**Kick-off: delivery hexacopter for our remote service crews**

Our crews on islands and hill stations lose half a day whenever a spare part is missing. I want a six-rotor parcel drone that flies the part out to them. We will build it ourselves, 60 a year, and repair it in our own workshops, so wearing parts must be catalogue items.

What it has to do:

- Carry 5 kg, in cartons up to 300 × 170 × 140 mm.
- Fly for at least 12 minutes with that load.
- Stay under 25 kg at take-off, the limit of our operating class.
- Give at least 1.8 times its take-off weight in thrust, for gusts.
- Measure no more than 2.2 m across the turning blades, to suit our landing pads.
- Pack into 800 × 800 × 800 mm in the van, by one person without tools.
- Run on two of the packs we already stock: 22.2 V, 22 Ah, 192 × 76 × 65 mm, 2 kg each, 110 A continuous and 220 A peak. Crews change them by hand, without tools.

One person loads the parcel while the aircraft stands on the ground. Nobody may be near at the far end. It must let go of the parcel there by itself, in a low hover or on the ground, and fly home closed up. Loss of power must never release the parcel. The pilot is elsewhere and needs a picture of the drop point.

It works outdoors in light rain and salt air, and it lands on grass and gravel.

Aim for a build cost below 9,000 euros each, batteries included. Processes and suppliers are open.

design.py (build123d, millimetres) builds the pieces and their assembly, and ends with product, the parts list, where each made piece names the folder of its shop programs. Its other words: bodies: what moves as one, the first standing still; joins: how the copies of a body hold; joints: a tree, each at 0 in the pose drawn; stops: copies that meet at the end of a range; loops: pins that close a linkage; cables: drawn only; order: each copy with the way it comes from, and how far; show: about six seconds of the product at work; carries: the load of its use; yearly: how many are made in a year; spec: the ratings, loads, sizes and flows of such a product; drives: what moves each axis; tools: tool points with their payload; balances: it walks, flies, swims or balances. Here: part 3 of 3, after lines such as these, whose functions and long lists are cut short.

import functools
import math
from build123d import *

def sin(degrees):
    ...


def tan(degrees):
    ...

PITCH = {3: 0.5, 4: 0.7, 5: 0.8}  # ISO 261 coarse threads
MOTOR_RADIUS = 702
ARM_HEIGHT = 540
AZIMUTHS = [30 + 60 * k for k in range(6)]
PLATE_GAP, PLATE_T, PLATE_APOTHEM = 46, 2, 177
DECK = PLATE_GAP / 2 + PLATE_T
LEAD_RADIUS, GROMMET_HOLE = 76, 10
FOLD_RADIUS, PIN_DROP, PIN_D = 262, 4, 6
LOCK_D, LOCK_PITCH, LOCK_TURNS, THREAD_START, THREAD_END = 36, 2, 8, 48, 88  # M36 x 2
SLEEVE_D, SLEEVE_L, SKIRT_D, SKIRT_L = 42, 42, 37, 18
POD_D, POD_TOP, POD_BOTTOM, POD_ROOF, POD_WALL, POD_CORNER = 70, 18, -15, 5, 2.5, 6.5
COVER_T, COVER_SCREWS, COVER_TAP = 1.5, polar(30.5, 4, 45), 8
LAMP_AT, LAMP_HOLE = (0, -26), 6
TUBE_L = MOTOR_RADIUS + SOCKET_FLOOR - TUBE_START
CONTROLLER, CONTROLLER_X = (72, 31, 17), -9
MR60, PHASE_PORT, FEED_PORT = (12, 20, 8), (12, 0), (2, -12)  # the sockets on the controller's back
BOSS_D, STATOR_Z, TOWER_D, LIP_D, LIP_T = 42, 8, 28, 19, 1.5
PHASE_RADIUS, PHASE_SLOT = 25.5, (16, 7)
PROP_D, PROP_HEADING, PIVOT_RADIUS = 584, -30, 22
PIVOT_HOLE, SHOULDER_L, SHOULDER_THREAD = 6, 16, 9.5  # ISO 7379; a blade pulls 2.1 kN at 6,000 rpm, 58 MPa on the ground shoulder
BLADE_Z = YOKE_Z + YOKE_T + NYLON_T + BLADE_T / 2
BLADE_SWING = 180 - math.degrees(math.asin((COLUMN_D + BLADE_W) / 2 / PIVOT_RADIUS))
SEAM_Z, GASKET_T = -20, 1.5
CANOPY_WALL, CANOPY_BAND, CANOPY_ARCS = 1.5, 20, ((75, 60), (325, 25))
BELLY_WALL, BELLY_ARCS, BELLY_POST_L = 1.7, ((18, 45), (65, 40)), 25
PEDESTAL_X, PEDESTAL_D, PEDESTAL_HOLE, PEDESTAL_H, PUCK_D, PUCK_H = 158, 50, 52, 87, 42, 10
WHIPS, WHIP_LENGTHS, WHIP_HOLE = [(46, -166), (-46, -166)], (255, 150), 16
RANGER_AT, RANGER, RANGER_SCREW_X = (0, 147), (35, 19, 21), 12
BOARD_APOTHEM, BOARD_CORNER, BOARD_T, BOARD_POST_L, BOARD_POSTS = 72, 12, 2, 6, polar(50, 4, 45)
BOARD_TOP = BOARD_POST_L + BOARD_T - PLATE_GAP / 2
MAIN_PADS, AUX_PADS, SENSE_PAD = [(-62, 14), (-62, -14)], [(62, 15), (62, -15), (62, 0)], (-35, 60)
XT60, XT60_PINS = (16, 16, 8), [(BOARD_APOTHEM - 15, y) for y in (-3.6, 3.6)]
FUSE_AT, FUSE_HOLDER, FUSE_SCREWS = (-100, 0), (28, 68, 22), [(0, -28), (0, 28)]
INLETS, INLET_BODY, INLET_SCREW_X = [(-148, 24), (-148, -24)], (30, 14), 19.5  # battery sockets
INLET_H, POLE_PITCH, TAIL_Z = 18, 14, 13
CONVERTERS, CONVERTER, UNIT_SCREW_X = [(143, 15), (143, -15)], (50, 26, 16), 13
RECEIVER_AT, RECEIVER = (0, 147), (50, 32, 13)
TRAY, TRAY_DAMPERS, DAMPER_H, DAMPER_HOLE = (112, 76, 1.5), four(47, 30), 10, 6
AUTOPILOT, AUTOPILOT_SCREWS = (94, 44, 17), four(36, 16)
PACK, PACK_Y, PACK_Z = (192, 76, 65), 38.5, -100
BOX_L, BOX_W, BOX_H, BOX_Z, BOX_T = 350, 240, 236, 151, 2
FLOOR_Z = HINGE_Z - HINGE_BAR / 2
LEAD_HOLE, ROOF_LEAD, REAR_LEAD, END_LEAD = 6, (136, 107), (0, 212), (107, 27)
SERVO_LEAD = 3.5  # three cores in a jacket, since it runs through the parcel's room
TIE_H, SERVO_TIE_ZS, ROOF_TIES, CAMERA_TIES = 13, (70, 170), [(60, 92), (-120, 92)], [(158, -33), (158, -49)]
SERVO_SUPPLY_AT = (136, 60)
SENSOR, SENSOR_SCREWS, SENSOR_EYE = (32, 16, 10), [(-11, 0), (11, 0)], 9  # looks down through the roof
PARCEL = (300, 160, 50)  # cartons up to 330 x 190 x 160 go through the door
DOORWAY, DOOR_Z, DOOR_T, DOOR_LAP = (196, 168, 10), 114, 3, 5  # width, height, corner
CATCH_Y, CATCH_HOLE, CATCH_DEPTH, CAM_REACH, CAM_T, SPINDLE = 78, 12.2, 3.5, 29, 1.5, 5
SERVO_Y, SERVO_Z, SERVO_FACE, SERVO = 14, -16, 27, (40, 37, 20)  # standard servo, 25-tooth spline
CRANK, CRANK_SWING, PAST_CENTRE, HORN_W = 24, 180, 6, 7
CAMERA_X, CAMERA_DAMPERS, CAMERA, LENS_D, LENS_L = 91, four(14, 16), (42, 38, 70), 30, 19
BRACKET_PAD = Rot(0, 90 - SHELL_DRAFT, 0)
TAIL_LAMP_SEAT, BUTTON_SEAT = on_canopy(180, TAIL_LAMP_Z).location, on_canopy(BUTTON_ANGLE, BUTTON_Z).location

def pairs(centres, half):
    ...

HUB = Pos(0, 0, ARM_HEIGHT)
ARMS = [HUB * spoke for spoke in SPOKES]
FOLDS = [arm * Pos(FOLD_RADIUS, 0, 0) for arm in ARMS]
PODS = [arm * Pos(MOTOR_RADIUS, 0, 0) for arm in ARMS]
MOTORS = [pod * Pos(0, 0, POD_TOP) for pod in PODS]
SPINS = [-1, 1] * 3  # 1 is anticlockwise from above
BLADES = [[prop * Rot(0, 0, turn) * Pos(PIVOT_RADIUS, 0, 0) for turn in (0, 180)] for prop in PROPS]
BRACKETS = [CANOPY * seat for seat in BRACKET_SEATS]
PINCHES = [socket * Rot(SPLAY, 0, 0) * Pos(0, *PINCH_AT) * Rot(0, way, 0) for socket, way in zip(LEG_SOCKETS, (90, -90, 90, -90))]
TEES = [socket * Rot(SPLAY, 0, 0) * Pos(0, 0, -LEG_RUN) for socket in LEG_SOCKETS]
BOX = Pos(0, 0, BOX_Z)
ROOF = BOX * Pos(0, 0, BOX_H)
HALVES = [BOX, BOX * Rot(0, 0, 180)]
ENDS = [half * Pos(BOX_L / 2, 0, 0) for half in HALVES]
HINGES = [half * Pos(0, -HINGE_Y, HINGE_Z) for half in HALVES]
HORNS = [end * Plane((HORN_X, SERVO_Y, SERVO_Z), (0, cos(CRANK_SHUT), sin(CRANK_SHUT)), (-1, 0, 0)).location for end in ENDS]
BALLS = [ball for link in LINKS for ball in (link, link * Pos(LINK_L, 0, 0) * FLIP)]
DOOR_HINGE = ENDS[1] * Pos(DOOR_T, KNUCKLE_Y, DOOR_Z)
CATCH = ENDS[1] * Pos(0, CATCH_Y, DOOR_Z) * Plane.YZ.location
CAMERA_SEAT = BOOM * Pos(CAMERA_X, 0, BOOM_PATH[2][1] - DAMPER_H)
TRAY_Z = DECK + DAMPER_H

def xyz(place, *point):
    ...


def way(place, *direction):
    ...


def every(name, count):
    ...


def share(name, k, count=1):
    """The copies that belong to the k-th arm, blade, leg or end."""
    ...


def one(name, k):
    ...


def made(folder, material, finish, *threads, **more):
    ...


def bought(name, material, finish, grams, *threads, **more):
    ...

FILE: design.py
def thread(d, start, end, male=False, pitch=None):
    return {"male": male, "d": d, "pitch": pitch or PITCH[d], "from": list(start), "to": list(end)}


def underside(points):
    return [thread(3, (x, y, 0), (x, y, 8)) for x, y in points]


ALLOY, SHEET, STAINLESS = "aluminium 6061-T6", "aluminium 5052-H32", "stainless steel 303"
BLACK, PLASTIC, RUBBER, ORANGE, WHITE = "black anodised", "black plastic", "black rubber", "#e07a1e plastic", "white plastic"
UNIT_THREADS = underside(pairs([(0, 0)], UNIT_SCREW_X))
MOTOR_SET = "frameless outrunner motor 6215, 24 slots 28 poles, 180 rpm/V, 44.4 V 1500 W, 2400 W peak"
SERVO_UNIT = "standard servo 40 x 20, metal gears, two ball bearings, 180 degrees, serial bus with position feedback, 6 V 2 A, 2 N m"
LINK_UNIT = "M4 turnbuckle link with two ball ends for M3"
HINGE_UNIT = "weld-on PP piano hinge, 3 mm offset, 140 long"
LOCK_UNIT = "quarter-turn wing latch M12 x 1 with sprung detents"

PIECES = {
    "Lower plate": made("lower_plate", ALLOY, BLACK),
    "Upper plate": made("upper_plate", ALLOY, BLACK),
    "Arm root": made("arm_root", ALLOY, BLACK),
    "Arm tongue": made("arm_tongue", ALLOY, BLACK, thread(LOCK_D, (THREAD_START, 0, 0), (THREAD_END, 0, 0), True, LOCK_PITCH)),
    "Lock sleeve": made("lock_sleeve", ALLOY, BLACK, thread(LOCK_D, (SKIRT_L, 0, 0), (SLEEVE_L, 0, 0), False, LOCK_PITCH)),
    "Arm tube": made("arm_tube", ALLOY, BLACK),
    "Motor pod": made("motor_pod", ALLOY, BLACK),
    "Pod cover": made("pod_cover", SHEET, BLACK),
    "Motor base": made("motor_base", ALLOY, "aluminium"),
    "Bearing spacer": made("bearing_spacer", ALLOY, "aluminium"),
    "Motor bell": made("motor_bell", ALLOY, BLACK),
    "Motor shaft": made("motor_shaft", STAINLESS, "stainless steel"),
    "Propeller hub": made("propeller_hub", ALLOY, BLACK),
    "Propeller cap": made("propeller_cap", ALLOY, BLACK),
    "Power board": made("power_board", "FR4", "green plastic"),
    "Avionics tray": made("avionics_tray", SHEET, BLACK),
    "Pedestal": made("pedestal", "PA12", WHITE),
    "Canopy": made("canopy", "ASA", ORANGE),
    "Canopy bracket": made("canopy_bracket", "PA12", PLASTIC),
    "Belly": made("belly", "ASA", ORANGE),
    "Leg socket": made("leg_socket", "PA12", PLASTIC),
    "Leg": made("leg", "aluminium 7075-T6", BLACK),
    "Skid tee": made("skid_tee", "PA12", PLASTIC),
    "Skid": made("skid", ALLOY, BLACK),
    "Hanger": made("hanger", ALLOY, BLACK),
    "Pack shelf": made("pack_shelf", SHEET, BLACK),
    "Pack pad": made("pack_pad", "foam", "black foam"),
    "Rail": made("rail", ALLOY, BLACK),
    "Box wrap": made("box_wrap", "PP", WHITE),
    "Box end": made("box_end", "PP", WHITE),
    "Door frame": made("door_frame", "PP", WHITE),
    "Door": made("door", "PP", WHITE),
    "Parcel guide": made("parcel_guide", "PP", WHITE),
    "Sill": made("sill", SHEET, BLACK),
    "Box saddle": made("box_saddle", "PA12", PLASTIC),
    "Roof bar": made("roof_bar", "aluminium 6063-T6", "aluminium"),
    "Flap": made("flap", SHEET, "white paint"),
    "Hinge rod": made("hinge_rod", ALLOY, "aluminium"),
    "Latch body": made("latch_body", "PA12", PLASTIC),
    "Rocker": made("rocker", ALLOY, BLACK),
    "Camera boom": made("camera_boom", SHEET, BLACK),

    "Stator": bought(MOTOR_SET, "electrical steel M270-35A", "copper", 265),
    "Magnet ring": bought(MOTOR_SET, "steel C45", "black paint", 95),
    "Clockwise blade": bought("folding propeller blade 23 x 8.8 CW, bushed root", "PA6-GF30", "dark grey plastic", 42),
    "Anticlockwise blade": bought("folding propeller blade 23 x 8.8 CCW, bushed root", "PA6-GF30", "dark grey plastic", 42),
    "Speed controller": bought("potted sensorless speed controller 12S 80 A", ALLOY, "dark grey plastic", 90),
    "Phase plug": bought("MR60 three-pole plug 60 A", "PA6", "yellow plastic", 5),
    "Feed plug": bought("XT60H plug 60 A", "PA6", "yellow plastic", 4),
    "Pod lamp": bought("LED position lamp 5 V 0.3 W", "PC", "clear", 2),
    "Tail lamp": bought("LED status lamp 5 V 1 W", "PC", "red plastic", 8),
    "Battery pack": bought("semi-solid lithium-ion battery pack 6S 22.2 V 22 Ah, 5C, 10C peak, with protection and thermistor", "PC", "#202226 plastic", 1990),
    "Battery socket": bought("QS8 anti-spark panel socket 110 A, 300 A peak", "PA6", PLASTIC, 22,  # the socket and its side-exit panel holder as one
                             *[thread(3, (x, y, 0), (x, y, 7)) for x, y in pairs([(0, 0)], INLET_SCREW_X)]),
    "Battery plug": bought("QS8 plug 110 A, 300 A peak", "PA6", PLASTIC, 22),
    "Main fuse": bought("MIDI fuse 58 V 150 A in a covered holder with two M5 studs", "PA6-GF30 V0", PLASTIC, 45, *underside(FUSE_SCREWS)),
    "Arm socket": bought("XT60PW board socket 60 A", "PA6", "yellow plastic", 5),
    "Arm plug": bought("XT60 plug 60 A", "PA6", "yellow plastic", 4),
    "Avionics converter": bought("DC-DC converter 60 V to 5 V 10 A", ALLOY, "blue paint", 40, *UNIT_THREADS),
    "Camera converter": bought("dual DC-DC converter 60 V to 12 V 5 A and 5 V 3 A", ALLOY, "blue paint", 40, *UNIT_THREADS),
    "Servo converter": bought("potted DC-DC converter 60 V to 6 V 5 A with buffered servo ports", ALLOY, "black paint", 40, *UNIT_THREADS),
    "Parcel sensor": bought("sealed time-of-flight distance sensor 6 V 0.1 W", "ABS", PLASTIC, 6, *underside(SENSOR_SCREWS)),
    "Flight controller": bought("flight controller 5 V 3 W with inertial sensors and barometer", "ABS", "grey plastic", 75, *underside(AUTOPILOT_SCREWS)),
    "Modem": bought("LTE video modem 12 V 5 W", ALLOY, "aluminium", 70, *UNIT_THREADS),
    "Satellite receiver": bought("RTK satellite receiver 5 V 1 W", "ABS", "grey plastic", 30, *UNIT_THREADS),
    "Radio": bought("control and telemetry radio 5 V 2 W", "ABS", "grey plastic", 25, *UNIT_THREADS),
    "Rangefinder": bought("lidar rangefinder 5 V 0.5 W", "ABS", PLASTIC, 12, *underside(pairs([(0, 0)], RANGER_SCREW_X))),
    "Compass puck": bought("satellite antenna with compass 5 V 0.5 W", "ABS", PLASTIC, 25),
    "Antenna post": bought("helical satellite antenna, M12 stud", "ABS", PLASTIC, 30, thread(12, (0, 0, 0), (0, 0, -10), True, 1)),
    "Modem antenna": bought("whip antenna LTE, bulkhead stud", "ABS", PLASTIC, 35, thread(6, (0, 0, 0), (0, 0, 8), True, 0.75)),
    "Radio antenna": bought("whip antenna 2.4 GHz, bulkhead stud", "ABS", "grey plastic", 20, thread(6, (0, 0, 0), (0, 0, 8), True, 0.75)),
    "Arming button": bought("sealed push switch 5 V, M7 bush", "PA6", "red plastic", 4, thread(7, (0, 0, 0), (0, 0, -8), True, 0.75)),
    "Button nut": bought("panel nut M7 x 0.75", "brass C360", "brass", 1, thread(7, (0, 0, 0), (0, 0, 2), pitch=0.75)),
    "Camera": bought("camera 12 V 4 W with damper plate", "ABS", "light grey plastic", 130, thread(12, (0, 0, -CAMERA[2]), (0, 0, 8 - CAMERA[2]), pitch=0.5)),
    "Lens": bought("wide-angle lens M12 x 0.5", ALLOY, BLACK, 25, thread(12, (0, 0, 0), (0, 0, 6), True, 0.5)),
    "Servo case": bought(SERVO_UNIT, "PA6-GF30", PLASTIC, 56),
    "Servo output": bought(SERVO_UNIT, "steel C45", "steel", 2.4, thread(3, (0, 0, 0), (0, 0, 8))),
    "Servo horn": bought("servo horn, 25-tooth spline", ALLOY, "aluminium", 2, thread(3, (CRANK, 0, 0), (CRANK, 0, -5.5))),
    "Flap link": bought(LINK_UNIT, "stainless steel 304", "blackened steel", 14),
    "Link ball": bought(LINK_UNIT, "stainless steel 304", "stainless steel", 1.2),
    "Rocker pin": bought("spring pin ISO 8752 3 x 16", "stainless spring steel 301", "stainless steel", 0.6),
    "Hinge bush": bought("flanged plain bush 10 x 12 x 5", "acetal (POM)", WHITE, 0.3),
    "Frame leaf": bought(HINGE_UNIT, "PP", WHITE, 4),
    "Door leaf": bought(HINGE_UNIT, "PP", WHITE, 3),
    "Door lock": bought(LOCK_UNIT, "PA6-GF30", WHITE, 2, thread(12, (0, 0, DOOR_T), (0, 0, 0.2 - CATCH_DEPTH), True, 1)),
    "Door knob": bought(LOCK_UNIT, "PA6-GF30", "dark grey plastic", 3, thread(3, (0, 0, -CATCH_DEPTH - CAM_T), (0, 0, 9 - CATCH_DEPTH - CAM_T))),
    "Door lock nut": bought("panel nut M12 x 1", "stainless steel 304", "stainless steel", 2, thread(12, (0, 0, 0), (0, 0, 3), pitch=1)),
    "Door cam": bought("cam 29 long for a quarter-turn latch, 5 mm square", "stainless steel 304", "stainless steel", 5),
    "Belly post": bought("hex spacer M3 x 25, female", ALLOY, BLACK, 1.3, thread(3, (0, 0, 0), (0, 0, BELLY_POST_L))),
    "Board post": bought("nylon spacer 3.2 x 7 x 6", "PA6", WHITE, 0.2),
    "Fold pin": bought("clevis pin 6 x 36 with head and groove for a 5 mm E-clip, 33 grip", STAINLESS, "stainless steel", 9),
    "Arm label": bought("printed self-adhesive polyurethane label 60 x 47: SUPPORT ARM BEFORE OPENING SLEEVE", "TPU", "yellow plastic", 0.7),
    "Fold bush": bought("plain bush 6 x 8 x 10", "sintered bronze", "bronze", 1.5),
    "Fold brake": bought("polyurethane tube 6.35 x 3.2, 95 Shore A, cut to length", "TPU", RUBBER, 0.6),
    "Thread pellet": bought("nylon thread-locking pellet for a 4 mm hole", "PA6", WHITE, 0.05),
    "Wave washer": bought("wave washer 10.2 x 13.5, free height 1.2", "spring steel", "steel", 0.2),
    "Retainer": bought("shaft end washer 5.3 x 13 x 2", "stainless steel 304", "stainless steel", 1.7),
    "Pack strap": bought("hook-and-loop webbing strap 25 x 550", "fabric", "black fabric", 14),
    "Front skid cap": bought("rubber ferrule 18", "rubber EPDM", RUBBER, 20),
    "Rear skid cap": bought("rubber ferrule 18, red", "rubber EPDM", "#b03018 plastic", 20),
    "Edge trim": bought("silicone edge trim for panels of 1 to 2 mm", "silicone", ORANGE, 17),
    "Tray damper": bought("push-in silicone damper ball for 6 mm holes", "silicone", "blue plastic", 1),
    "Camera damper": bought("push-in silicone damper ball for 6 mm holes, soft", "silicone", "light grey plastic", 1),
    "Deck grommet": bought("grommet 10 x 7", "rubber EPDM", RUBBER, 0.5),
    "Phase grommet": bought("oval grommet 16 x 7", "silicone", RUBBER, 0.5),
    "Roof grommet": bought("cable grommet 6 x 3.5", "rubber EPDM", RUBBER, 0.3),
    "End grommet": bought("panel grommet 6 x 3.5", "rubber EPDM", "grey plastic", 0.3),
    "Servo lead tie": bought("weld-on stand-off tie mount with small cable tie", "PP", WHITE, 0.6),
    "Camera lead tie": bought("weld-on stand-off tie mount with cable tie", "PP", PLASTIC, 0.6),
    "Lamp grommet": bought("lamp grommet 19 x 15", "rubber EPDM", RUBBER, 1),
    "Canopy washer": bought("rubber sealing washer M4", "rubber EPDM", RUBBER, 0.2),
    "Post seal": bought("rubber sealing washer M12", "rubber EPDM", RUBBER, 0.8),
    "Pedestal seal": bought("self-adhesive rubber ring 48.5 x 64 x 2", "rubber EPDM", RUBBER, 3),
    "Left vent membrane": bought("self-adhesive waterproof vent membrane 20 x 92, left", "fabric", "black fabric", 0.5),
    "Right vent membrane": bought("self-adhesive waterproof vent membrane 20 x 92, right", "fabric", "black fabric", 0.5),
    "Blade washer": bought("nylon thrust washer 6.2 x 16 x 1", "PA6", PLASTIC, 0.2),
    "Blade bolt": bought("shoulder screw ISO 7379 6 x 16, M5, class 12.9", "alloy steel 42CrMo4", "blackened steel", 7.5,
                         thread(5, (0, 0, -SHOULDER_L), (0, 0, -SHOULDER_L - SHOULDER_THREAD), True)),
    "Parcel": bought("parcel carton 300 x 160 x 50", "card", "#b88c58 paint", 150, prop=True),  # its contents are the rated payload

    # Cap screws are class 12.9. Machine screws that have no lock nut take threadlocker, which the joins leave out
    **{name: {"bought": size} for size, names in {
        "ISO7380 M3x8": ["Supply screw", "Fuse screw", "Rangefinder screw", "Unit screw", "Tray screw", "Cover screw", "Belly post screw", "Belly screw",
                         "Horn screw", "Roof unit screw", "Cam screw"],
        "ISO7380 M3x16": ["Board screw"], "ISO7380 M4x10": ["Lower screw", "Upper screw", "Canopy screw"],
        "ISO7380 M4x12": ["Roof bolt", "Motor screw"], "ISO7380 M4x14": ["Boom bolt"], "ISO7380 M5x10": ["Shaft screw"],
        "ISO4762 M3x12": ["Link screw"], "ISO4762 M3x18": ["Tee screw"], "ISO4762 M3x30": ["Propeller screw"], "ISO4762 M3x40": ["Tongue bolt", "Pod bolt"],
        "ISO7380 M4x8": ["Shelf screw"], "ISO4762 M4x12": ["Pod clamp screw", "Hanger screw"],
        "ISO4762 M4x60": ["Leg socket screw"], "ISO4762 M4x18": ["Saddle bolt"], "ISO4762 M4x25": ["Pinch screw"],
        "ISO7089 M3": ["Cam washer"], "ISO7089 M4": ["Hanger washer"], "ISO7089 M5": ["Blade nut washer"],
        "ISO10511 M3": ["Tongue nut", "Pod nut", "Board nut", "Tee nut"], "ISO10511 M4": ["Pinch nut", "Saddle nut", "Roof nut", "Leg socket nut"],
        "ISO7040 M5": ["Blade nut"],
        "TAPPING 2.9x9.5": ["Pedestal screw", "Bracket screw", "Latch screw", "Servo screw"],
        "ISO4035 M6x0.75": ["Antenna nut"], "ISO4035 M12x1": ["Post nut"],  # the fine-pitch panel nuts sold with the antennas
        "ISO4026 M4x10": ["Rail screw"], "INSERT M4x6": ["Bracket insert"],
        "BEARING 6900": ["Bearing outer ring", "Bearing inner ring"], "ISO2338 4x8": ["Root dowel"],
        "DIN6799 5": ["Pin clip"], "RIVET 3x4": ["Lap rivet", "Sill rivet"], "RIVET 3x11.5": ["Flap rivet"],
    }.items() for name in names},
}

ABOVE, BELOW = [0, 0, 1], [0, 0, -1]
END_WALLS = ["Box end-1", "Door frame-1"]
BODIES, JOINTS, STOPS, LOOPS, DRIVES = {"frame": []}, [], [], [], []
JOINS = [
    *[[socket, "Power board-1", "solder"] for socket in every("Arm socket", 6)],
    *[[one("Arm plug", k), one("Arm socket", k), "press"] for k in range(6)],  # sprung contacts grip, and a hand parts them
    *[[one("Battery plug", k), one("Battery socket", k), "press"] for k in range(2)],  # sprung contacts likewise
    *[[one("Root dowel", k), one("Arm root", k // 2), "press"] for k in range(12)],  # m6 in a reamed hole, drawn at its nominal size
    *[[soft, "Upper plate-1", "snap"] for soft in every("Deck grommet", 6) + every("Tray damper", 4)],
    *[[soft, "Avionics tray-1", "snap"] for soft in every("Tray damper", 4)],
    *[[soft, plate, "snap"] for soft in every("Camera damper", 4) for plate in ("Camera boom-1", "Camera-1")],
    *[[band, held, "tie"] for band in every("Pack strap", 2) for held in every("Battery pack", 2) + ["Pack shelf-1"]],  # drawn tight, shut by hook and loop
    *[[one(clamp, k), one("Leg", k), "clamp"] for k in range(4) for clamp in ("Leg socket", "Skid tee")],
    *[[one("Skid tee", k), one("Skid", k // 2), "clamp"] for k in range(4)],
    *[[one(cap, k), one("Skid", k), "press"] for k in range(2) for cap in ("Front skid cap", "Rear skid cap")],
    *[[one("Bracket insert", k), one("Canopy bracket", k), "press"] for k in range(4)],  # knurled and melted in
    *[[one("End grommet", k), END_WALLS[k > 0], "snap"] for k in range(3)],
    *[[one("Servo lead tie", k), (END_WALLS + ["Box wrap-1"])[k // 2], "weld"] for k in range(6)],
    *[[fitting, "Box wrap-1", "weld"] for fitting in every("Camera lead tie", 2) + every("Parcel guide", 2)],
    *[[one("Hinge bush", k), one("Sill", k // 2), "press"] for k in range(4)],  # sold oversize for its hole, drawn at its nominal size
    ["Frame leaf-1", "Door frame-1", "weld"], ["Door leaf-1", "Door-1", "weld"],
    *[[patch, "Canopy-1", "glue"] for patch in ("Left vent membrane-1", "Right vent membrane-1", "Pedestal seal-1")],
    ["Compass puck-1", "Pedestal-1", "glue"], ["Lamp grommet-1", "Canopy-1", "snap"], ["Tail lamp-1", "Lamp grommet-1", "press"],
    ["Roof grommet-1", "Box wrap-1", "snap"], ["Pack pad-1", "Pack shelf-1", "glue"],
    ["Edge trim-1", "Belly-1", "press"],  # its lips pinch the rim and are drawn spread
]


def put(names, side=None, travel=40, **more):
    return {"put": [names] if isinstance(names, str) else names, **({"from": side, "travel": travel} if side else {}), **more}


def aside(name, steps, side, travel):
    return [{"group": name, "steps": steps}, put("@" + name, side, travel)]


def blade_name(k, n):
    return one("Anticlockwise blade" if SPINS[k] > 0 else "Clockwise blade", 2 * (k // 2) + n)


def stowed(k):
    """Rotor and blades turned so that both blades lie back along the arm."""
    return {f"rotor {k + 1}": (90 + AZIMUTHS[k] - PROP_HEADING) % 360, f"blade {k + 1}a": 85, f"blade {k + 1}b": -85}


for k in range(6):
    arm, sleeve, rotor, out = f"arm {k + 1}", f"sleeve {k + 1}", f"rotor {k + 1}", way(ARMS[k], 1, 0, 0)
    BODIES[arm] = [copy for name, count in {
        "Arm tongue": 1, "Fold bush": 2, "Thread pellet": 2, "Arm tube": 1, "Arm label": 1, "Tongue bolt": 1, "Tongue nut": 1, "Motor pod": 1, "Pod clamp screw": 2, "Pod bolt": 1,
        "Pod nut": 1, "Pod cover": 1, "Cover screw": 4, "Speed controller": 1, "Pod lamp": 1, "Motor base": 1, "Motor screw": 4, "Stator": 1,
        "Phase grommet": 1, "Phase plug": 1, "Feed plug": 1, "Fold brake": 1, "Bearing outer ring": 2, "Bearing spacer": 1}.items() for copy in share(name, k, count)]
    BODIES[sleeve] = share("Lock sleeve", k)
    BODIES[rotor] = [copy for name, count in {
        "Magnet ring": 1, "Motor bell": 1, "Motor shaft": 1, "Bearing inner ring": 2, "Wave washer": 1, "Retainer": 1, "Shaft screw": 1, "Propeller hub": 1,
        "Propeller cap": 1, "Propeller screw": 4, "Blade washer": 4, "Blade bolt": 2, "Blade nut washer": 2,
        "Blade nut": 2}.items() for copy in share(name, k, count)]
    JOINS += [[one(a, k), one(b, k), how] for a, b, how in (
        ("Arm tube", "Arm tongue", "glue"), ("Arm label", "Arm tube", "glue"), ("Motor pod", "Arm tube", "clamp"), ("Speed controller", "Pod cover", "glue"),
        ("Pod lamp", "Pod cover", "glue"), ("Stator", "Motor base", "glue"), ("Magnet ring", "Motor bell", "glue"), ("Motor shaft", "Motor bell", "press"),
        ("Phase grommet", "Motor base", "snap"), ("Fold brake", "Arm tongue", "press"))]
    JOINS += [[one(plug, k), one("Speed controller", k), "press"] for plug in ("Phase plug", "Feed plug")]  # sprung contacts
    JOINS += [[plug, one("Arm tongue", k), "press"] for plug in share("Thread pellet", k, 2)]
    JOINS += [[bush, one("Arm tongue", k), "press"] for bush in share("Fold bush", k, 2)]  # sold r7 for an H7 hole, drawn at its nominal size
    JOINS += [[outer, one("Motor base", k), "press"] for outer in share("Bearing outer ring", k, 2)]  # push fit with retaining compound, between lip and pod
    # The lower inner ring is a push fit with retaining compound, drawn at its nominal size. The upper one slides under the wave washer;
    # its balls, which aren't drawn, keep it from going down, and its join stands for them
    JOINS += [[inner, one("Motor shaft", k), "press"] for inner in share("Bearing inner ring", k, 2)]
    JOINTS += [
        {"name": f"fold {k + 1}", "type": "hinge", "on": "frame", "moves": arm, "at": xyz(FOLDS[k], 0, 0, -PIN_DROP), "axis": way(ARMS[k], 0, 1, 0),
         "range": [0, 90], "after": {f"lock {k + 1}": 360 * LOCK_TURNS, **stowed(k)}, "holds_by": [one("Lock sleeve", k), one("Arm root", k)]},
        {"name": f"lock {k + 1}", "type": "screw", "on": arm, "moves": sleeve, "at": xyz(FOLDS[k], THREAD_START, 0, 0), "axis": out,
         "pitch": LOCK_PITCH, "range": [0, 360 * LOCK_TURNS], "holds_by": [one("Thread pellet", 2 * k), one("Lock sleeve", k)]},
        {"name": rotor, "type": "hinge", "on": arm, "moves": rotor, "at": xyz(MOTORS[k]), "axis": ABOVE},
    ]
    STOPS += [{"joint": f"fold {k + 1}", "at": angle, "between": [one("Arm tongue", k), one("Arm root", k)]} for angle in (0, 90)]
    STOPS += [{"joint": f"lock {k + 1}", "at": angle, "between": [one("Lock sleeve", k), one(stop, k)]}
              for angle, stop in ((0, "Arm root"), (360 * LOCK_TURNS, "Tongue bolt"))]
    DRIVES.append({"joint": rotor, "by": [one("Stator", k), one("Magnet ring", k)], "rated": 1.2, "peak": 3, "speed": 36000, "brake": False})
    for n, letter in enumerate("ab"):
        name = f"blade {k + 1}{letter}"
        BODIES[name] = [blade_name(k, n)]
        JOINTS.append({"name": name, "type": "hinge", "on": rotor, "moves": name, "at": xyz(BLADES[k][n], 0, 0, BLADE_Z), "axis": ABOVE,
                       "range": [-round(BLADE_SWING), round(BLADE_SWING)], "holds_by": [one("Blade washer", 4 * k + 2 * n), blade_name(k, n)]})

UNLATCHED = {"front latch": CRANK_SWING, "rear latch": CRANK_SWING}
for k, (end, side) in enumerate((("front", "right"), ("rear", "left"))):
    crank, link, flap, inward = f"{end} crank", f"{end} link", f"{side} flap", way(HORNS[k], 0, 0, 1)
    BODIES[crank] = [one(name, k) for name in ("Servo output", "Servo horn", "Horn screw")] + [one(name, 2 * k + 1) for name in ("Link ball", "Link screw")]
    BODIES[link] = share("Flap link", k)
    BODIES[flap] = [*[one(name, k) for name in ("Flap", "Hinge rod", "Rocker", "Rocker pin")], *share("Flap rivet", k, 6),
                    *[one(name, 2 * k) for name in ("Link ball", "Link screw")]]
    JOINS += [[one("Rocker pin", k), one(name, k), "press"] for name in ("Rocker", "Hinge rod")]
    JOINTS += [
        {"name": f"{end} latch", "type": "hinge", "on": "frame", "moves": crank, "at": xyz(HORNS[k]), "axis": inward, "range": [0, CRANK_SWING]},
        {"name": link, "type": "hinge", "on": crank, "moves": link, "at": xyz(BALLS[2 * k + 1]), "axis": inward},
        {"name": flap, "type": "hinge", "on": "frame", "moves": flap, "at": xyz(HINGES[k]), "axis": inward},
    ]
    LOOPS.append({"between": [link, flap], "at": xyz(BALLS[2 * k]), "axis": inward})
    STOPS.append({"joint": f"{end} latch", "at": 0, "between": [one("Servo horn", k), one("Latch body", k)]})
    DRIVES.append({"joint": f"{end} latch", "by": [one("Servo case", k), one("Servo output", k)], "rated": 0.7, "peak": 2, "speed": 350, "brake": False})

BODIES["door"] = ["Door-1", "Door leaf-1", "Door lock-1", "Door lock nut-1"]
BODIES["door knob"] = ["Door knob-1", "Door cam-1", "Cam washer-1", "Cam screw-1"]
JOINTS += [
    {"name": "door", "type": "hinge", "on": "frame", "moves": "door", "at": xyz(DOOR_HINGE), "axis": BELOW, "range": [0, 180],
     "after": {"door knob": 90}, "holds_by": ["Door cam-1", "Door frame-1"]},
    {"name": "door knob", "type": "hinge", "on": "door", "moves": "door knob", "at": xyz(CATCH), "axis": way(CATCH, 0, 0, 1), "range": [0, 90],
     "holds_by": ["Door lock-1", "Door knob-1"]},
]
STOPS += [{"joint": "door", "at": 0, "between": ["Door-1", "Door frame-1"]}, {"joint": "door", "at": 180, "between": ["Door leaf-1", "Frame leaf-1"]}]

DROP = BOX_Z + FLOOR_Z
BODIES["parcel"] = ["Parcel-1"]
JOINTS.append({"name": "drop", "type": "slide", "on": "frame", "moves": "parcel", "at": [0, 0, DROP], "axis": BELOW, "range": [0, DROP],
               "after": UNLATCHED, "loose": True})  # the parcel falls unguided


def arm_steps(k):
    out, inward, across, back = (way(ARMS[k], *d) for d in ((1, 0, 0), (-1, 0, 0), (0, 1, 0), (0, -1, 0)))
    bearings = [[one("Bearing outer ring", n), one("Bearing inner ring", n)] for n in (2 * k, 2 * k + 1)]
    bell = [put(one("Motor bell", k)), put(one("Magnet ring", k), BELOW), put(one("Motor shaft", k), ABOVE)]
    cover = [put(one("Pod cover", k)), put(one("Speed controller", k), ABOVE), put(one("Pod lamp", k), BELOW),
             put(one("Phase plug", k), across, 10), put(one("Feed plug", k), inward, 10)]  # plugged in while the cover hangs under the pod
    boom = [put(one("Arm tongue", k)), put(one("Arm tube", k), out, 50),  # the tube backs the pellets when the sleeve bites
            *[put([one("Fold bush", 2 * k + 1 - n), one("Thread pellet", 2 * k + n)], side) for n, side in enumerate((across, back))],
            put(one("Lock sleeve", k), out, TUBE_L + 30), put([one("Tongue bolt", k), one("Fold brake", k)], across, 45), put(one("Tongue nut", k), back, 15),
            put(one("Arm label", k), ABOVE)]
    return [*aside(f"arm {k + 1}", [
        put(one("Motor base", k)), put(bearings[0], BELOW), put(one("Bearing spacer", k), BELOW), put(bearings[1], BELOW), put(one("Stator", k), ABOVE),
        put(one("Wave washer", k), ABOVE), *aside(f"bell {k + 1}", bell, ABOVE, 40),
        put(one("Retainer", k), BELOW), put(one("Shaft screw", k), BELOW),
        put(one("Motor pod", k), BELOW), put(share("Motor screw", k, 4), BELOW, 50), put(one("Phase grommet", k), BELOW),
        *aside(f"cover {k + 1}", cover, BELOW, 30), put(share("Cover screw", k, 4), BELOW),
        *aside(f"boom {k + 1}", boom, inward, 50),
        put(one("Pod bolt", k), ABOVE, 45), put(one("Pod nut", k), BELOW), put(share("Pod clamp screw", k, 2), ABOVE)], out, 60),
        put(one("Fold pin", k), back), put(one("Pin clip", k), BELOW, 12)]


def latch_steps(k):
    out, inward = way(ENDS[k], 1, 0, 0), way(ENDS[k], -1, 0, 0)
    return [*aside(f"latch {k + 1}", [
        put(one("Latch body", k)), put([one("Servo case", k), one("Servo output", k)], out), put(share("Servo screw", k, 4), out),
        put(one("Servo horn", k), inward), put(one("Horn screw", k), inward)], BELOW, 20), put(share("Latch screw", k, 4), ABOVE, 15),
        put(one("Rocker", k), out, 15), put(one("Rocker pin", k), BELOW), put(share("Flap link", k) + share("Link ball", k, 2), BELOW),
        put(one("Link screw", 2 * k), out, 15), put(one("Link screw", 2 * k + 1), inward, 15)]


def end_steps(k):
    out, inward = way(ENDS[k], 1, 0, 0), way(ENDS[k], -1, 0, 0)
    grommets = (["End grommet-1"], ["End grommet-2", "End grommet-3"])[k]
    return aside(f"box end {k + 1}", [put(one("Sill", k)), put(END_WALLS[k], ABOVE), put(share("Sill rivet", k, 4) + grommets, out, 60),
                                      put(share("Servo lead tie", k, 2) + share("Hinge bush", k, 2), inward)], out, 30)


def flap_steps(k):
    return aside(f"flap {k + 1}", [put(one("Flap", k)), put(one("Hinge rod", k), ABOVE), put(share("Flap rivet", k, 6), ABOVE)], [-1, 0, 0], BOX_L + 30)


BY_THE_DOOR = [[0, 0, DOOR_Z - BOX_H], [-BOX_L - 20, 0, 0]]
DOOR = [put("Door-1"), put(["Door lock-1", "Door knob-1"], [-1, 0, 0]),
        *[put(name, [1, 0, 0]) for name in ("Door lock nut-1", "Door cam-1", "Cam washer-1", "Cam screw-1")]]
UPPER_DECK = [
    put("Upper plate-1"), put(every("Deck grommet", 6) + every("Tray damper", 4), ABOVE),
    put(["Modem-1", "Satellite receiver-1", "Radio-1", "Pedestal-1"], ABOVE), put(every("Unit screw", 6) + every("Pedestal screw", 2), BELOW),
    put("Compass puck-1", ABOVE), put(every("Canopy bracket", 4), BELOW), put(every("Bracket screw", 8), ABOVE),
    *[put(one("Bracket insert", k), way(BRACKETS[k] * BRACKET_PAD, 0, 0, 1)) for k in range(4)],
]
PARCEL_BOX = [
    put("Box wrap-1"), put(every("Parcel guide", 2), BELOW, 90),
    put(["Roof grommet-1", "Servo converter-1", "Parcel sensor-1"] + every("Camera lead tie", 2) + share("Servo lead tie", 2, 2), ABOVE),
    put(every("Box saddle", 2), ABOVE), put(every("Roof bar", 2) + every("Roof unit screw", 4), path=BY_THE_DOOR),
    put(every("Saddle bolt", 4), ABOVE), put(every("Saddle nut", 4), BELOW, 240),
    *end_steps(0), *flap_steps(0), *flap_steps(1), *end_steps(1),
    *[put(share("Lap rivet", k, 6), way(HALVES[k], 0, 1, 0)) for k in range(2)],
    *aside("camera", [put("Camera boom-1"), put(every("Camera damper", 4), BELOW), put("Camera-1", BELOW), put("Lens-1", BELOW)], [1, 0, 0], 60),
    put(every("Boom bolt", 2) + every("Roof bolt", 3), ABOVE), put(every("Roof nut", 5), path=BY_THE_DOOR),
    *latch_steps(0), *latch_steps(1),
]
ORDER = [
    put("Lower plate-1"), put("Rangefinder-1", BELOW), put(every("Rangefinder screw", 2), ABOVE),
    *[step for k in range(6) for step in (*aside(f"root {k + 1}", [put(one("Arm root", k)), put(share("Root dowel", k, 2), BELOW)], ABOVE, 40),
                                          put(share("Lower screw", k, 4), BELOW))],
    put(every("Battery socket", 2) + every("Board post", 4) + ["Main fuse-1", "Avionics converter-1", "Camera converter-1"], ABOVE),
    put(every("Board screw", 4) + every("Supply screw", 8) + every("Fuse screw", 2), BELOW),
    *[put(one("Leg socket", k), path=[[0, 0, 3], way(TEES[k], 0, 0, 120)]) for k in range(4)],
    put(every("Belly post", 4), BELOW), put(every("Belly post screw", 4), ABOVE, 60),
    *aside("power board", [put("Power board-1"), put(every("Arm socket", 6), ABOVE)], ABOVE, 50), put(every("Board nut", 4), ABOVE, 50),
    *aside("cradle", [put("Pack shelf-1"), put(every("Hanger", 2), BELOW, 80), put(every("Shelf screw", 2), ABOVE, 90),
                      put("Pack pad-1", ABOVE, 90)], BELOW, 60),
    put(every("Hanger washer", 4), ABOVE, 60), put(every("Hanger screw", 4), ABOVE, 60),
    put(["Modem antenna-1", "Radio antenna-1"], BELOW), put(every("Antenna nut", 2), ABOVE, 50),
    *[step for k in range(6) for step in (*arm_steps(k), put(one("Arm plug", k), way(ARMS[k], 1, 0, 0), 12))],
    *aside("upper deck", UPPER_DECK, ABOVE, 100), put(every("Upper screw", 24), ABOVE, 15),
    put(every("Leg socket screw", 16), ABOVE, 70), put(every("Leg socket nut", 16), BELOW, 15),
    *aside("avionics", [put("Avionics tray-1"), put("Flight controller-1", ABOVE), put(every("Tray screw", 4), BELOW)], ABOVE, 100),
    *aside("belly", [put("Belly-1"), put("Edge trim-1", ABOVE)], BELOW, 270),
    put(every("Belly screw", 4), BELOW),
    *[step for k in range(2) for step in aside(f"skid {k + 1}", [
        put(one("Skid", k)), *[put(one("Skid tee", n), [math.copysign(1, TEES[n].position.X), 0, 0], 200) for n in (2 * k, 2 * k + 1)],
        put(share("Leg", k, 2), way(TEES[2 * k], 0, 0, 1)), put(share("Tee screw", k, 8), way(TEES[2 * k], 0, 1, 0)),
        put(share("Tee nut", k, 8), way(TEES[2 * k], 0, -1, 0)), put(one("Front skid cap", k), [1, 0, 0]), put(one("Rear skid cap", k), [-1, 0, 0])],
        way(TEES[2 * k], 0, 0, -1), 60)],
    *[put(one(name, k), way(PINCHES[k], 0, 0, side), 28) for k in range(4) for name, side in (("Pinch screw", 1), ("Pinch nut", -1))],
    *aside("parcel box", PARCEL_BOX, BELOW, 400), put(every("Rail", 2), [-1, 0, 0], 300),
    *[put(share("Rail screw", k, 2), way(HALVES[k], 0, 1, 0), 20) for k in range(2)],
    *aside("canopy", [put("Canopy-1"), put("Post seal-1", ABOVE), put("Antenna post-1", ABOVE), put("Post nut-1", BELOW, 120),
                      put(["Left vent membrane-1", "Right vent membrane-1", "Pedestal seal-1"], BELOW, 120),
                      put("Arming button-1", way(BUTTON_SEAT, 0, 0, 1)), put("Button nut-1", way(BUTTON_SEAT, 0, 0, -1)),
                      put("Lamp grommet-1", way(TAIL_LAMP_SEAT, 0, 0, 1)), put("Tail lamp-1", way(TAIL_LAMP_SEAT, 0, 0, 1))], ABOVE, 150),
    *[put(one(name, k), way(BRACKETS[k] * BRACKET_PAD, 0, 0, 1), 20) for k in range(4) for name in ("Canopy washer", "Canopy screw")],
    *[step for k in range(6) for step in aside(f"propeller {k + 1}", [
        put(one("Propeller hub", k)), put(share("Blade washer", k, 4)[0::2], ABOVE), put([blade_name(k, 0), blade_name(k, 1)], ABOVE),
        put(share("Blade washer", k, 4)[1::2], ABOVE), put(one("Propeller cap", k), ABOVE), put(share("Blade bolt", k, 2), ABOVE),
        put(share("Blade nut washer", k, 2), BELOW), put(share("Blade nut", k, 2), BELOW)], ABOVE, 20)],
    put(every("Propeller screw", 24), ABOVE),
    put("Parcel-1", path=[[0, 0, 40], [-400, 0, 0]]),
    {"group": "door", "steps": DOOR}, put("@door", path=[[0, 12, 0], [-80, 0, 0]]), put(["Frame leaf-1", "Door leaf-1"], [-1, 0, 0]),
    put(every("Battery pack", 2), [-1, 0, 0], 330), put(every("Pack strap", 2), in_place="wound"), put(every("Battery plug", 2), path=[[0, 0, -45], [-130, 0, 0]]),
]


def cable(d, finish, corners, place=HUB, body="frame"):
    """A cable along straight runs between corners, each rounded to a little over three diameters."""
    points = [Vector(p) for p in corners]
    ways = [(b - a).normalized() for a, b in zip(points, points[1:])]
    marks = [(points[0], ways[0])]
    for point, before, after in zip(points[1:], ways, ways[1:]):
        reach = max(3.3 * d * tan(before.get_angle(after) / 2), 2)
        marks += [(point - before * reach, before), (point + after * reach, after)]
    marks.append((points[-1], ways[-1]))
    return {"d": d, "finish": finish, "through": [[body(p) if callable(body) else body, xyz(place, *p), way(place, *w)] for p, w in marks]}


def arm_cables(k):
    """Power pair and signal lead through root, fold and tube; three phases; the lamp's lead.
    They have slack in the root for the fold, and in tube and pod for the cover to hang 40 mm down.
    The pair gets its feed plug on the bench, once it is threaded; its hub plug passes the root, so an arm comes off whole."""
    arm, pod, plug = f"arm {k + 1}", MOTOR_RADIUS, BOARD_TOP + XT60[2] / 2
    face, top = CONTROLLER_X - CONTROLLER[0] / 2, POD_BOTTOM + CONTROLLER[2]
    start, port = AUTOPILOT[1] / 2 / abs(sin(AZIMUTHS[k])), top + XT60[2] / 2
    waves = [(385 + 26 * n, 8 * (-1) ** n) for n in range(8)]

    def body(point):
        return arm if point.X > FOLD_RADIUS else "frame"

    return [
        *[cable(4, finish, [(BOARD_APOTHEM + XT60[0], 3.6 * s, plug), (100, 3.6 * s, plug), (135, 4 * s, 4), (168, 4 * s, -12), (198, 4 * s, 12), (222, 4 * s, -4),
                            (244, 4 * s, 5.5), (276, 2.2 * s, 5.5), (298, 2.2 * s, 0), (322, 2.2 * s, 0), (348, 4 * s, 5), *[(x, 4 * s, z) for x, z in waves],
                            (pod - 105, 6 * s, 2), (pod - 78, 6 * s, 2), (pod - 51, 2.5 * s - 1, 5), (pod - 31, FEED_PORT[1] + 1 + 2.5 * s, port),
                            (pod + FEED_PORT[0] - XT60[0], FEED_PORT[1] + 3 * s, port)], ARMS[k], body) for s, finish in ((1, RED), (-1, RUBBER))],
        cable(2.4, GREY, [(start, 0, PORT_Z), (LEAD_RADIUS, 0, PORT_Z), (LEAD_RADIUS, 0, 8), (135, 0, 8), (168, 0, -12), (198, 0, 12), (222, 0, -4), (240, 0, 8),
                          (270, 0, 9), (284, 0, 6.4), (300, 0, 4.5), (348, 0, 5), *[(x, 0, z) for x, z in waves], (pod - 105, 4, -6), (pod - 78, 4, -6),
                          (pod - 58, 0, -6), (pod + face, 0, -6)], ARMS[k], body),
        *[cable(2.6, RUBBER, [(PHASE_PORT[0] + 3 * n, MR60[0], port), (PHASE_PORT[0] + 3 * n, 24 + 3 * n, port), (-6 - 1.7 * n, 24 + 3 * n, top + 1.5),
                              (-PHASE_RADIUS, 5 * n, top + 1.5), (-PHASE_RADIUS, 5 * n, POD_TOP + STATOR_Z - 2.5)], PODS[k], arm) for n in (-1, 0, 1)],
        cable(1.2, GREY, [(*LAMP_AT, POD_BOTTOM - COVER_T + 6), (*LAMP_AT, -4), (LAMP_AT[0], -CONTROLLER[1] / 2, -4)], PODS[k], arm),
    ]


def pack_cables(k):
    """Both packs are wired alike. The inner poles of the sockets meet in the fuse; the outer ones feed the board."""
    side, plug, tail = (1, -1)[k], -DECK - 24, TAIL_Z - PLATE_GAP / 2
    (x, y), pole = INLETS[k], POLE_PITCH / 2
    back, inner, outer = x + INLET_BODY[1] / 2, y - side * pole, y + side * pole
    return [
        *[cable(6, finish, [(-PACK[0] / 2, side * PACK_Y + dy, -80), (-108, side * PACK_Y + dy, -80), (x, y + dy, -80), (x, y + dy, plug)])
          for dy, finish in ((pole, RED), (-pole, RUBBER))],
        cable(6, (RUBBER, RED)[k], [(back, inner, tail), (FUSE_AT[0] - FUSE_HOLDER[0] / 2, inner, tail)]),
        cable(6, (RED, RUBBER)[k], [(back, outer, tail), (back + 10, outer, tail), (-108, side * 20, 15), (*MAIN_PADS[k], 15), (*MAIN_PADS[k], BOARD_TOP)]),
    ]


def servo_cable(k):
    """From the servo converter into the box, down a corner beside the parcel's room, and out to the servo."""
    side, over, wall, corner = SERVO_SUPPLY_AT[1] + CONVERTER[1] / 2, BOX_H + TIE_H, -BOX_T - TIE_H, END_LEAD[0]
    run, high, tail, back = ROOF_TIES[0][1], REAR_LEAD[1], -BOX_L / 2, SERVO_FACE + SERVO[1] - 6
    way_in = ([(ROOF_LEAD[0], side, over), (*ROOF_LEAD, over), (*ROOF_LEAD, high)],
              [(120, side, over), (120, run, over), (tail + 35, run, over), (tail + 35, 0, over), (tail - 14, 0, over + 10), (tail - 14, 0, high),
               (tail - wall, 0, high)])[k]
    way_out = [(wall, corner, high), (wall, *END_LEAD), (TIE_H, *END_LEAD), (TIE_H, corner, SERVO_Z), (back, 60, SERVO_Z), (back, SERVO_Y + 10, SERVO_Z)]
    return cable(SERVO_LEAD, GREY, way_in + [xyz(Rot(0, 0, 180 * k) * Pos(BOX_L / 2, 0, 0), *point) for point in way_out], BOX)


RED, GREY = "red plastic", "grey plastic"
PORT_Z = TRAY_Z + TRAY[2] + AUTOPILOT[2] / 2
CAMERA_AT = CAMERA_SEAT.position - HUB.position
SUPPLY_TOP = Vector(*SERVO_SUPPLY_AT, BOX_Z + BOX_H + CONVERTER[2] - ARM_HEIGHT)
ROOF_RUNS = [[(x + dx, y, BOX_Z + BOX_H + TIE_H - ARM_HEIGHT) for dx in (-30, 30)] for x, y in CAMERA_TIES]

# Rails
#   44.4 V, 65 A in hover with 5 kg, 200 A for 5 s: two like 6S packs, put in series by the 150 A fuse, by keyed QS8 plugs and 8 AWG leads to
#   the power board's 250 A terminals. The plugs are the isolator. One rotor may take 57 A for 3 N m and 117 N; the flight controller
#   reads the board's shunts and holds all six together to 200 A, 84 N each.
#   5 V 10 A: avionics converter behind a 3 A fuse, to the flight controller and from its ports to radio, receivers, rangefinder and tail lamp, 1.6 A.
#   12 V 5 A: camera converter behind a 3 A fuse, to modem and camera. Its 5 V 3 A output feeds the flight controller's second power input.
#   6 V 5 A: servo converter behind a 3 A fuse, to the two servos, 2 A each at stall, and the parcel sensor.
# Loads
#   Six motors: three phase leads and an MR60 plug each to an 80 A controller in the pod, which takes a 12 AWG pair with an XT60 plug at
#   each end and a signal lead from the flight controller, and feeds the pod's lamp. They have no brake or encoder.
#   Two floor servos and the parcel sensor: a three-core lead each to the servo converter, which has only signals and ground from the
#   flight controller. A servo reports that its crank is on the stop, the sensor that the parcel has left.
#   Arming button, rangefinder, compass, satellite receiver, radio, modem and the board's voltage and current signals: a lead each to the
#   flight controller. The button and the radio's kill command take the throttle signal from all six controllers; only the radio starts them.
# Signal, lamp and converter leads have two cores or more; each is drawn as one cable without its small plugs
CABLES = [
    *[lead for k in range(6) for lead in arm_cables(k)],
    *[lead for k in range(2) for lead in (*pack_cables(k), servo_cable(k))],
    *[cable(3, RED, [(*pad, BOARD_TOP), (*pad, 8), (88, y + math.copysign(7, y), 8), (104, y + math.copysign(7, y), -12), (x - CONVERTER[0] / 2, y + math.copysign(7, y), -12)])
      for pad, (x, y) in zip(AUX_PADS, CONVERTERS)],
    cable(3, RED, [(118, 13, -15), (100, 13, -15), (100, 13, PORT_Z), (47, 13, PORT_Z)]),  # 5 V
    cable(3, RED, [(118, -11, -10), (103, -11, -10), (103, -11, PORT_Z), (47, -13, PORT_Z)]),  # second 5 V feed
    cable(3, RED, [(*AUX_PADS[2], BOARD_TOP), (*AUX_PADS[2], 8), (109, 1, 8), (109, 1, -70), (SUPPLY_TOP.X + 6, SUPPLY_TOP.Y, -120),
                   SUPPLY_TOP + (6, 0, 0)]),  # 44.4 V to the servo converter
    cable(2.4, GREY, [(47, 7, PORT_Z), (109, 7, PORT_Z), (109, 7, -70), (SUPPLY_TOP.X - 6, SUPPLY_TOP.Y, -120), SUPPLY_TOP - (6, 0, 0)]),  # servo signals
    cable(2.4, GREY, [(SENSOR[0] / 2, 0, 5), (28, 0, 5), (60, 20, 20), (125, 20, 20), (125, SERVO_SUPPLY_AT[1] - CONVERTER[1] / 2, 10)], ROOF),  # parcel sensor
    cable(3, RED, [(118, -15, -12), (98, -15, -12), (98, -22, 36), (75, -150, 36), (32, -153, 33)]),  # 12 V to the modem
    cable(4, RUBBER, [(118, -8, -16), (104, -8, -16), (106, -8, -95), *ROOF_RUNS[0], (215, 0, -170), (CAMERA_AT.X - CAMERA[0] / 2, 0, -170)]),  # 12 V to the camera
    cable(4, RUBBER, [(32, -145, 33), (66, -142, 40), (109, -34, 40), (109, -30, -100), *ROOF_RUNS[1], (220, -30, -138), (303, -30, -138),
                      (322, -10, -158), (322, 0, -190), (CAMERA_AT.X + CAMERA[0] / 2, 0, -190)]),  # video
    cable(2.4, GREY, [(*SENSE_PAD, BOARD_TOP), (*SENSE_PAD, PORT_Z), (-22, 22, PORT_Z)]),  # voltage and current
    cable(3.5, GREY, [(12, 131, 32), (12, 100, 32), (12, 55, PORT_Z), (12, 22, PORT_Z)]),  # satellite receiver
    cable(2.4, GREY, [(12, -130, 33), (12, -100, 33), (12, -55, PORT_Z), (12, -22, PORT_Z)]),  # modem
    cable(3.5, GREY, [(-130, 6, 32), (-105, 6, 32), (-72, 6, PORT_Z), (-47, 6, PORT_Z)]),  # radio
    cable(2.4, GREY, [(PEDESTAL_X, 0, DECK + PEDESTAL_H), (PEDESTAL_X, 0, PORT_Z), (125, 0, PORT_Z), (47, -6, PORT_Z)]),  # compass
    cable(2.4, GREY, [(RANGER[0] / 2, RANGER_AT[1], -36), (32, RANGER_AT[1], -36), (42, 88, -36), (42, 88, PORT_Z), (24, 22, PORT_Z)]),  # rangefinder
    cable(2.4, GREY, [*[xyz(Pos(0, 0, SEAM_Z) * BUTTON_SEAT, 0, 0, CANOPY_WALL - depth) for depth in (17, 36)], (-184, 28, 39), (-110, 28, 39),
                      (-72, 14, PORT_Z), (-47, 14, PORT_Z)]),  # arming button
    cable(2.4, GREY, [(-208.8, 0, -6.2), (-188, 0, -6.2), (-182, -22, 39), (-110, -24, 39), (-72, -8, PORT_Z), (-47, -8, PORT_Z)]),  # tail lamp
    cable(2.4, RUBBER, [(0, 6, 81.5), (0, 50, 78), (-12, 140, 52), (-12, 140, DECK + RECEIVER[2])]),  # coax to the post
    cable(2.4, RUBBER, [(24, -130, 33), (28, -112, 33), (44, -84, 33), (44, -84, 5), (*WHIPS[0], 5), (*WHIPS[0], 8 - DECK)]),  # coax from the modem
    cable(2.4, RUBBER, [(-150, -16, 33), (-150, -36, 33), (-44, -84, 35), (-44, -84, 5), (*WHIPS[1], 5), (*WHIPS[1], 8 - DECK)]),  # coax from the radio
]


def spun(turns):
    return {f"rotor {k + 1}": 360 * turns * spin for k, spin in enumerate(SPINS)}


PAYLOAD_KG, PEAK_THRUST = 5, 117

product = {
    "name": "Delivery hexacopter",
    "yearly": 60,
    "pieces": PIECES,
    "bodies": BODIES,
    "joins": JOINS,
    "joints": JOINTS,
    "stops": STOPS,
    "loops": LOOPS,
    "drives": DRIVES,
    "tools": [{"on": "Box wrap-1", "at": [0, 0, DROP + PARCEL[2] / 2], "payload_kg": PAYLOAD_KG}],
    "balances": True,
    "carries": [{"on": every("Flap", 2), "newtons": 10 * PAYLOAD_KG}],
    "cables": CABLES,
    "order": ORDER,
    "show": [
        {"move": {"door knob": 90}, "seconds": 0.3},
        {"move": {"door": 110}, "seconds": 0.6},
        {"move": {"door": 0}, "seconds": 0.6},
        {"move": {"door knob": 0}, "seconds": 0.3},
        {"move": spun(2), "seconds": 1, "steady": True},
        {"move": {**spun(4), **UNLATCHED}, "seconds": 1, "steady": True},
        {"move": {**spun(5), "drop": DROP}, "seconds": 0.5, "steady": True},
        {"move": {**spun(7), **dict.fromkeys(UNLATCHED, 0)}, "seconds": 1, "steady": True},
        {"move": {name: angle + spun(7).get(name, 0) for k in range(6) for name, angle in {**stowed(k), f"lock {k + 1}": 360 * LOCK_TURNS}.items()}, "seconds": 1},
        {"move": {f"fold {k + 1}": 90 for k in range(6)}, "seconds": 1.2},
    ],
    "spec": {
        "grams": 17000,
        "volts": 44.4,
        "loads": [{"on": pod, "newtons": PEAK_THRUST, "way": ABOVE, "at": xyz(place)} for pod, place in zip(every("Motor pod", 6), MOTORS)],
    },
}
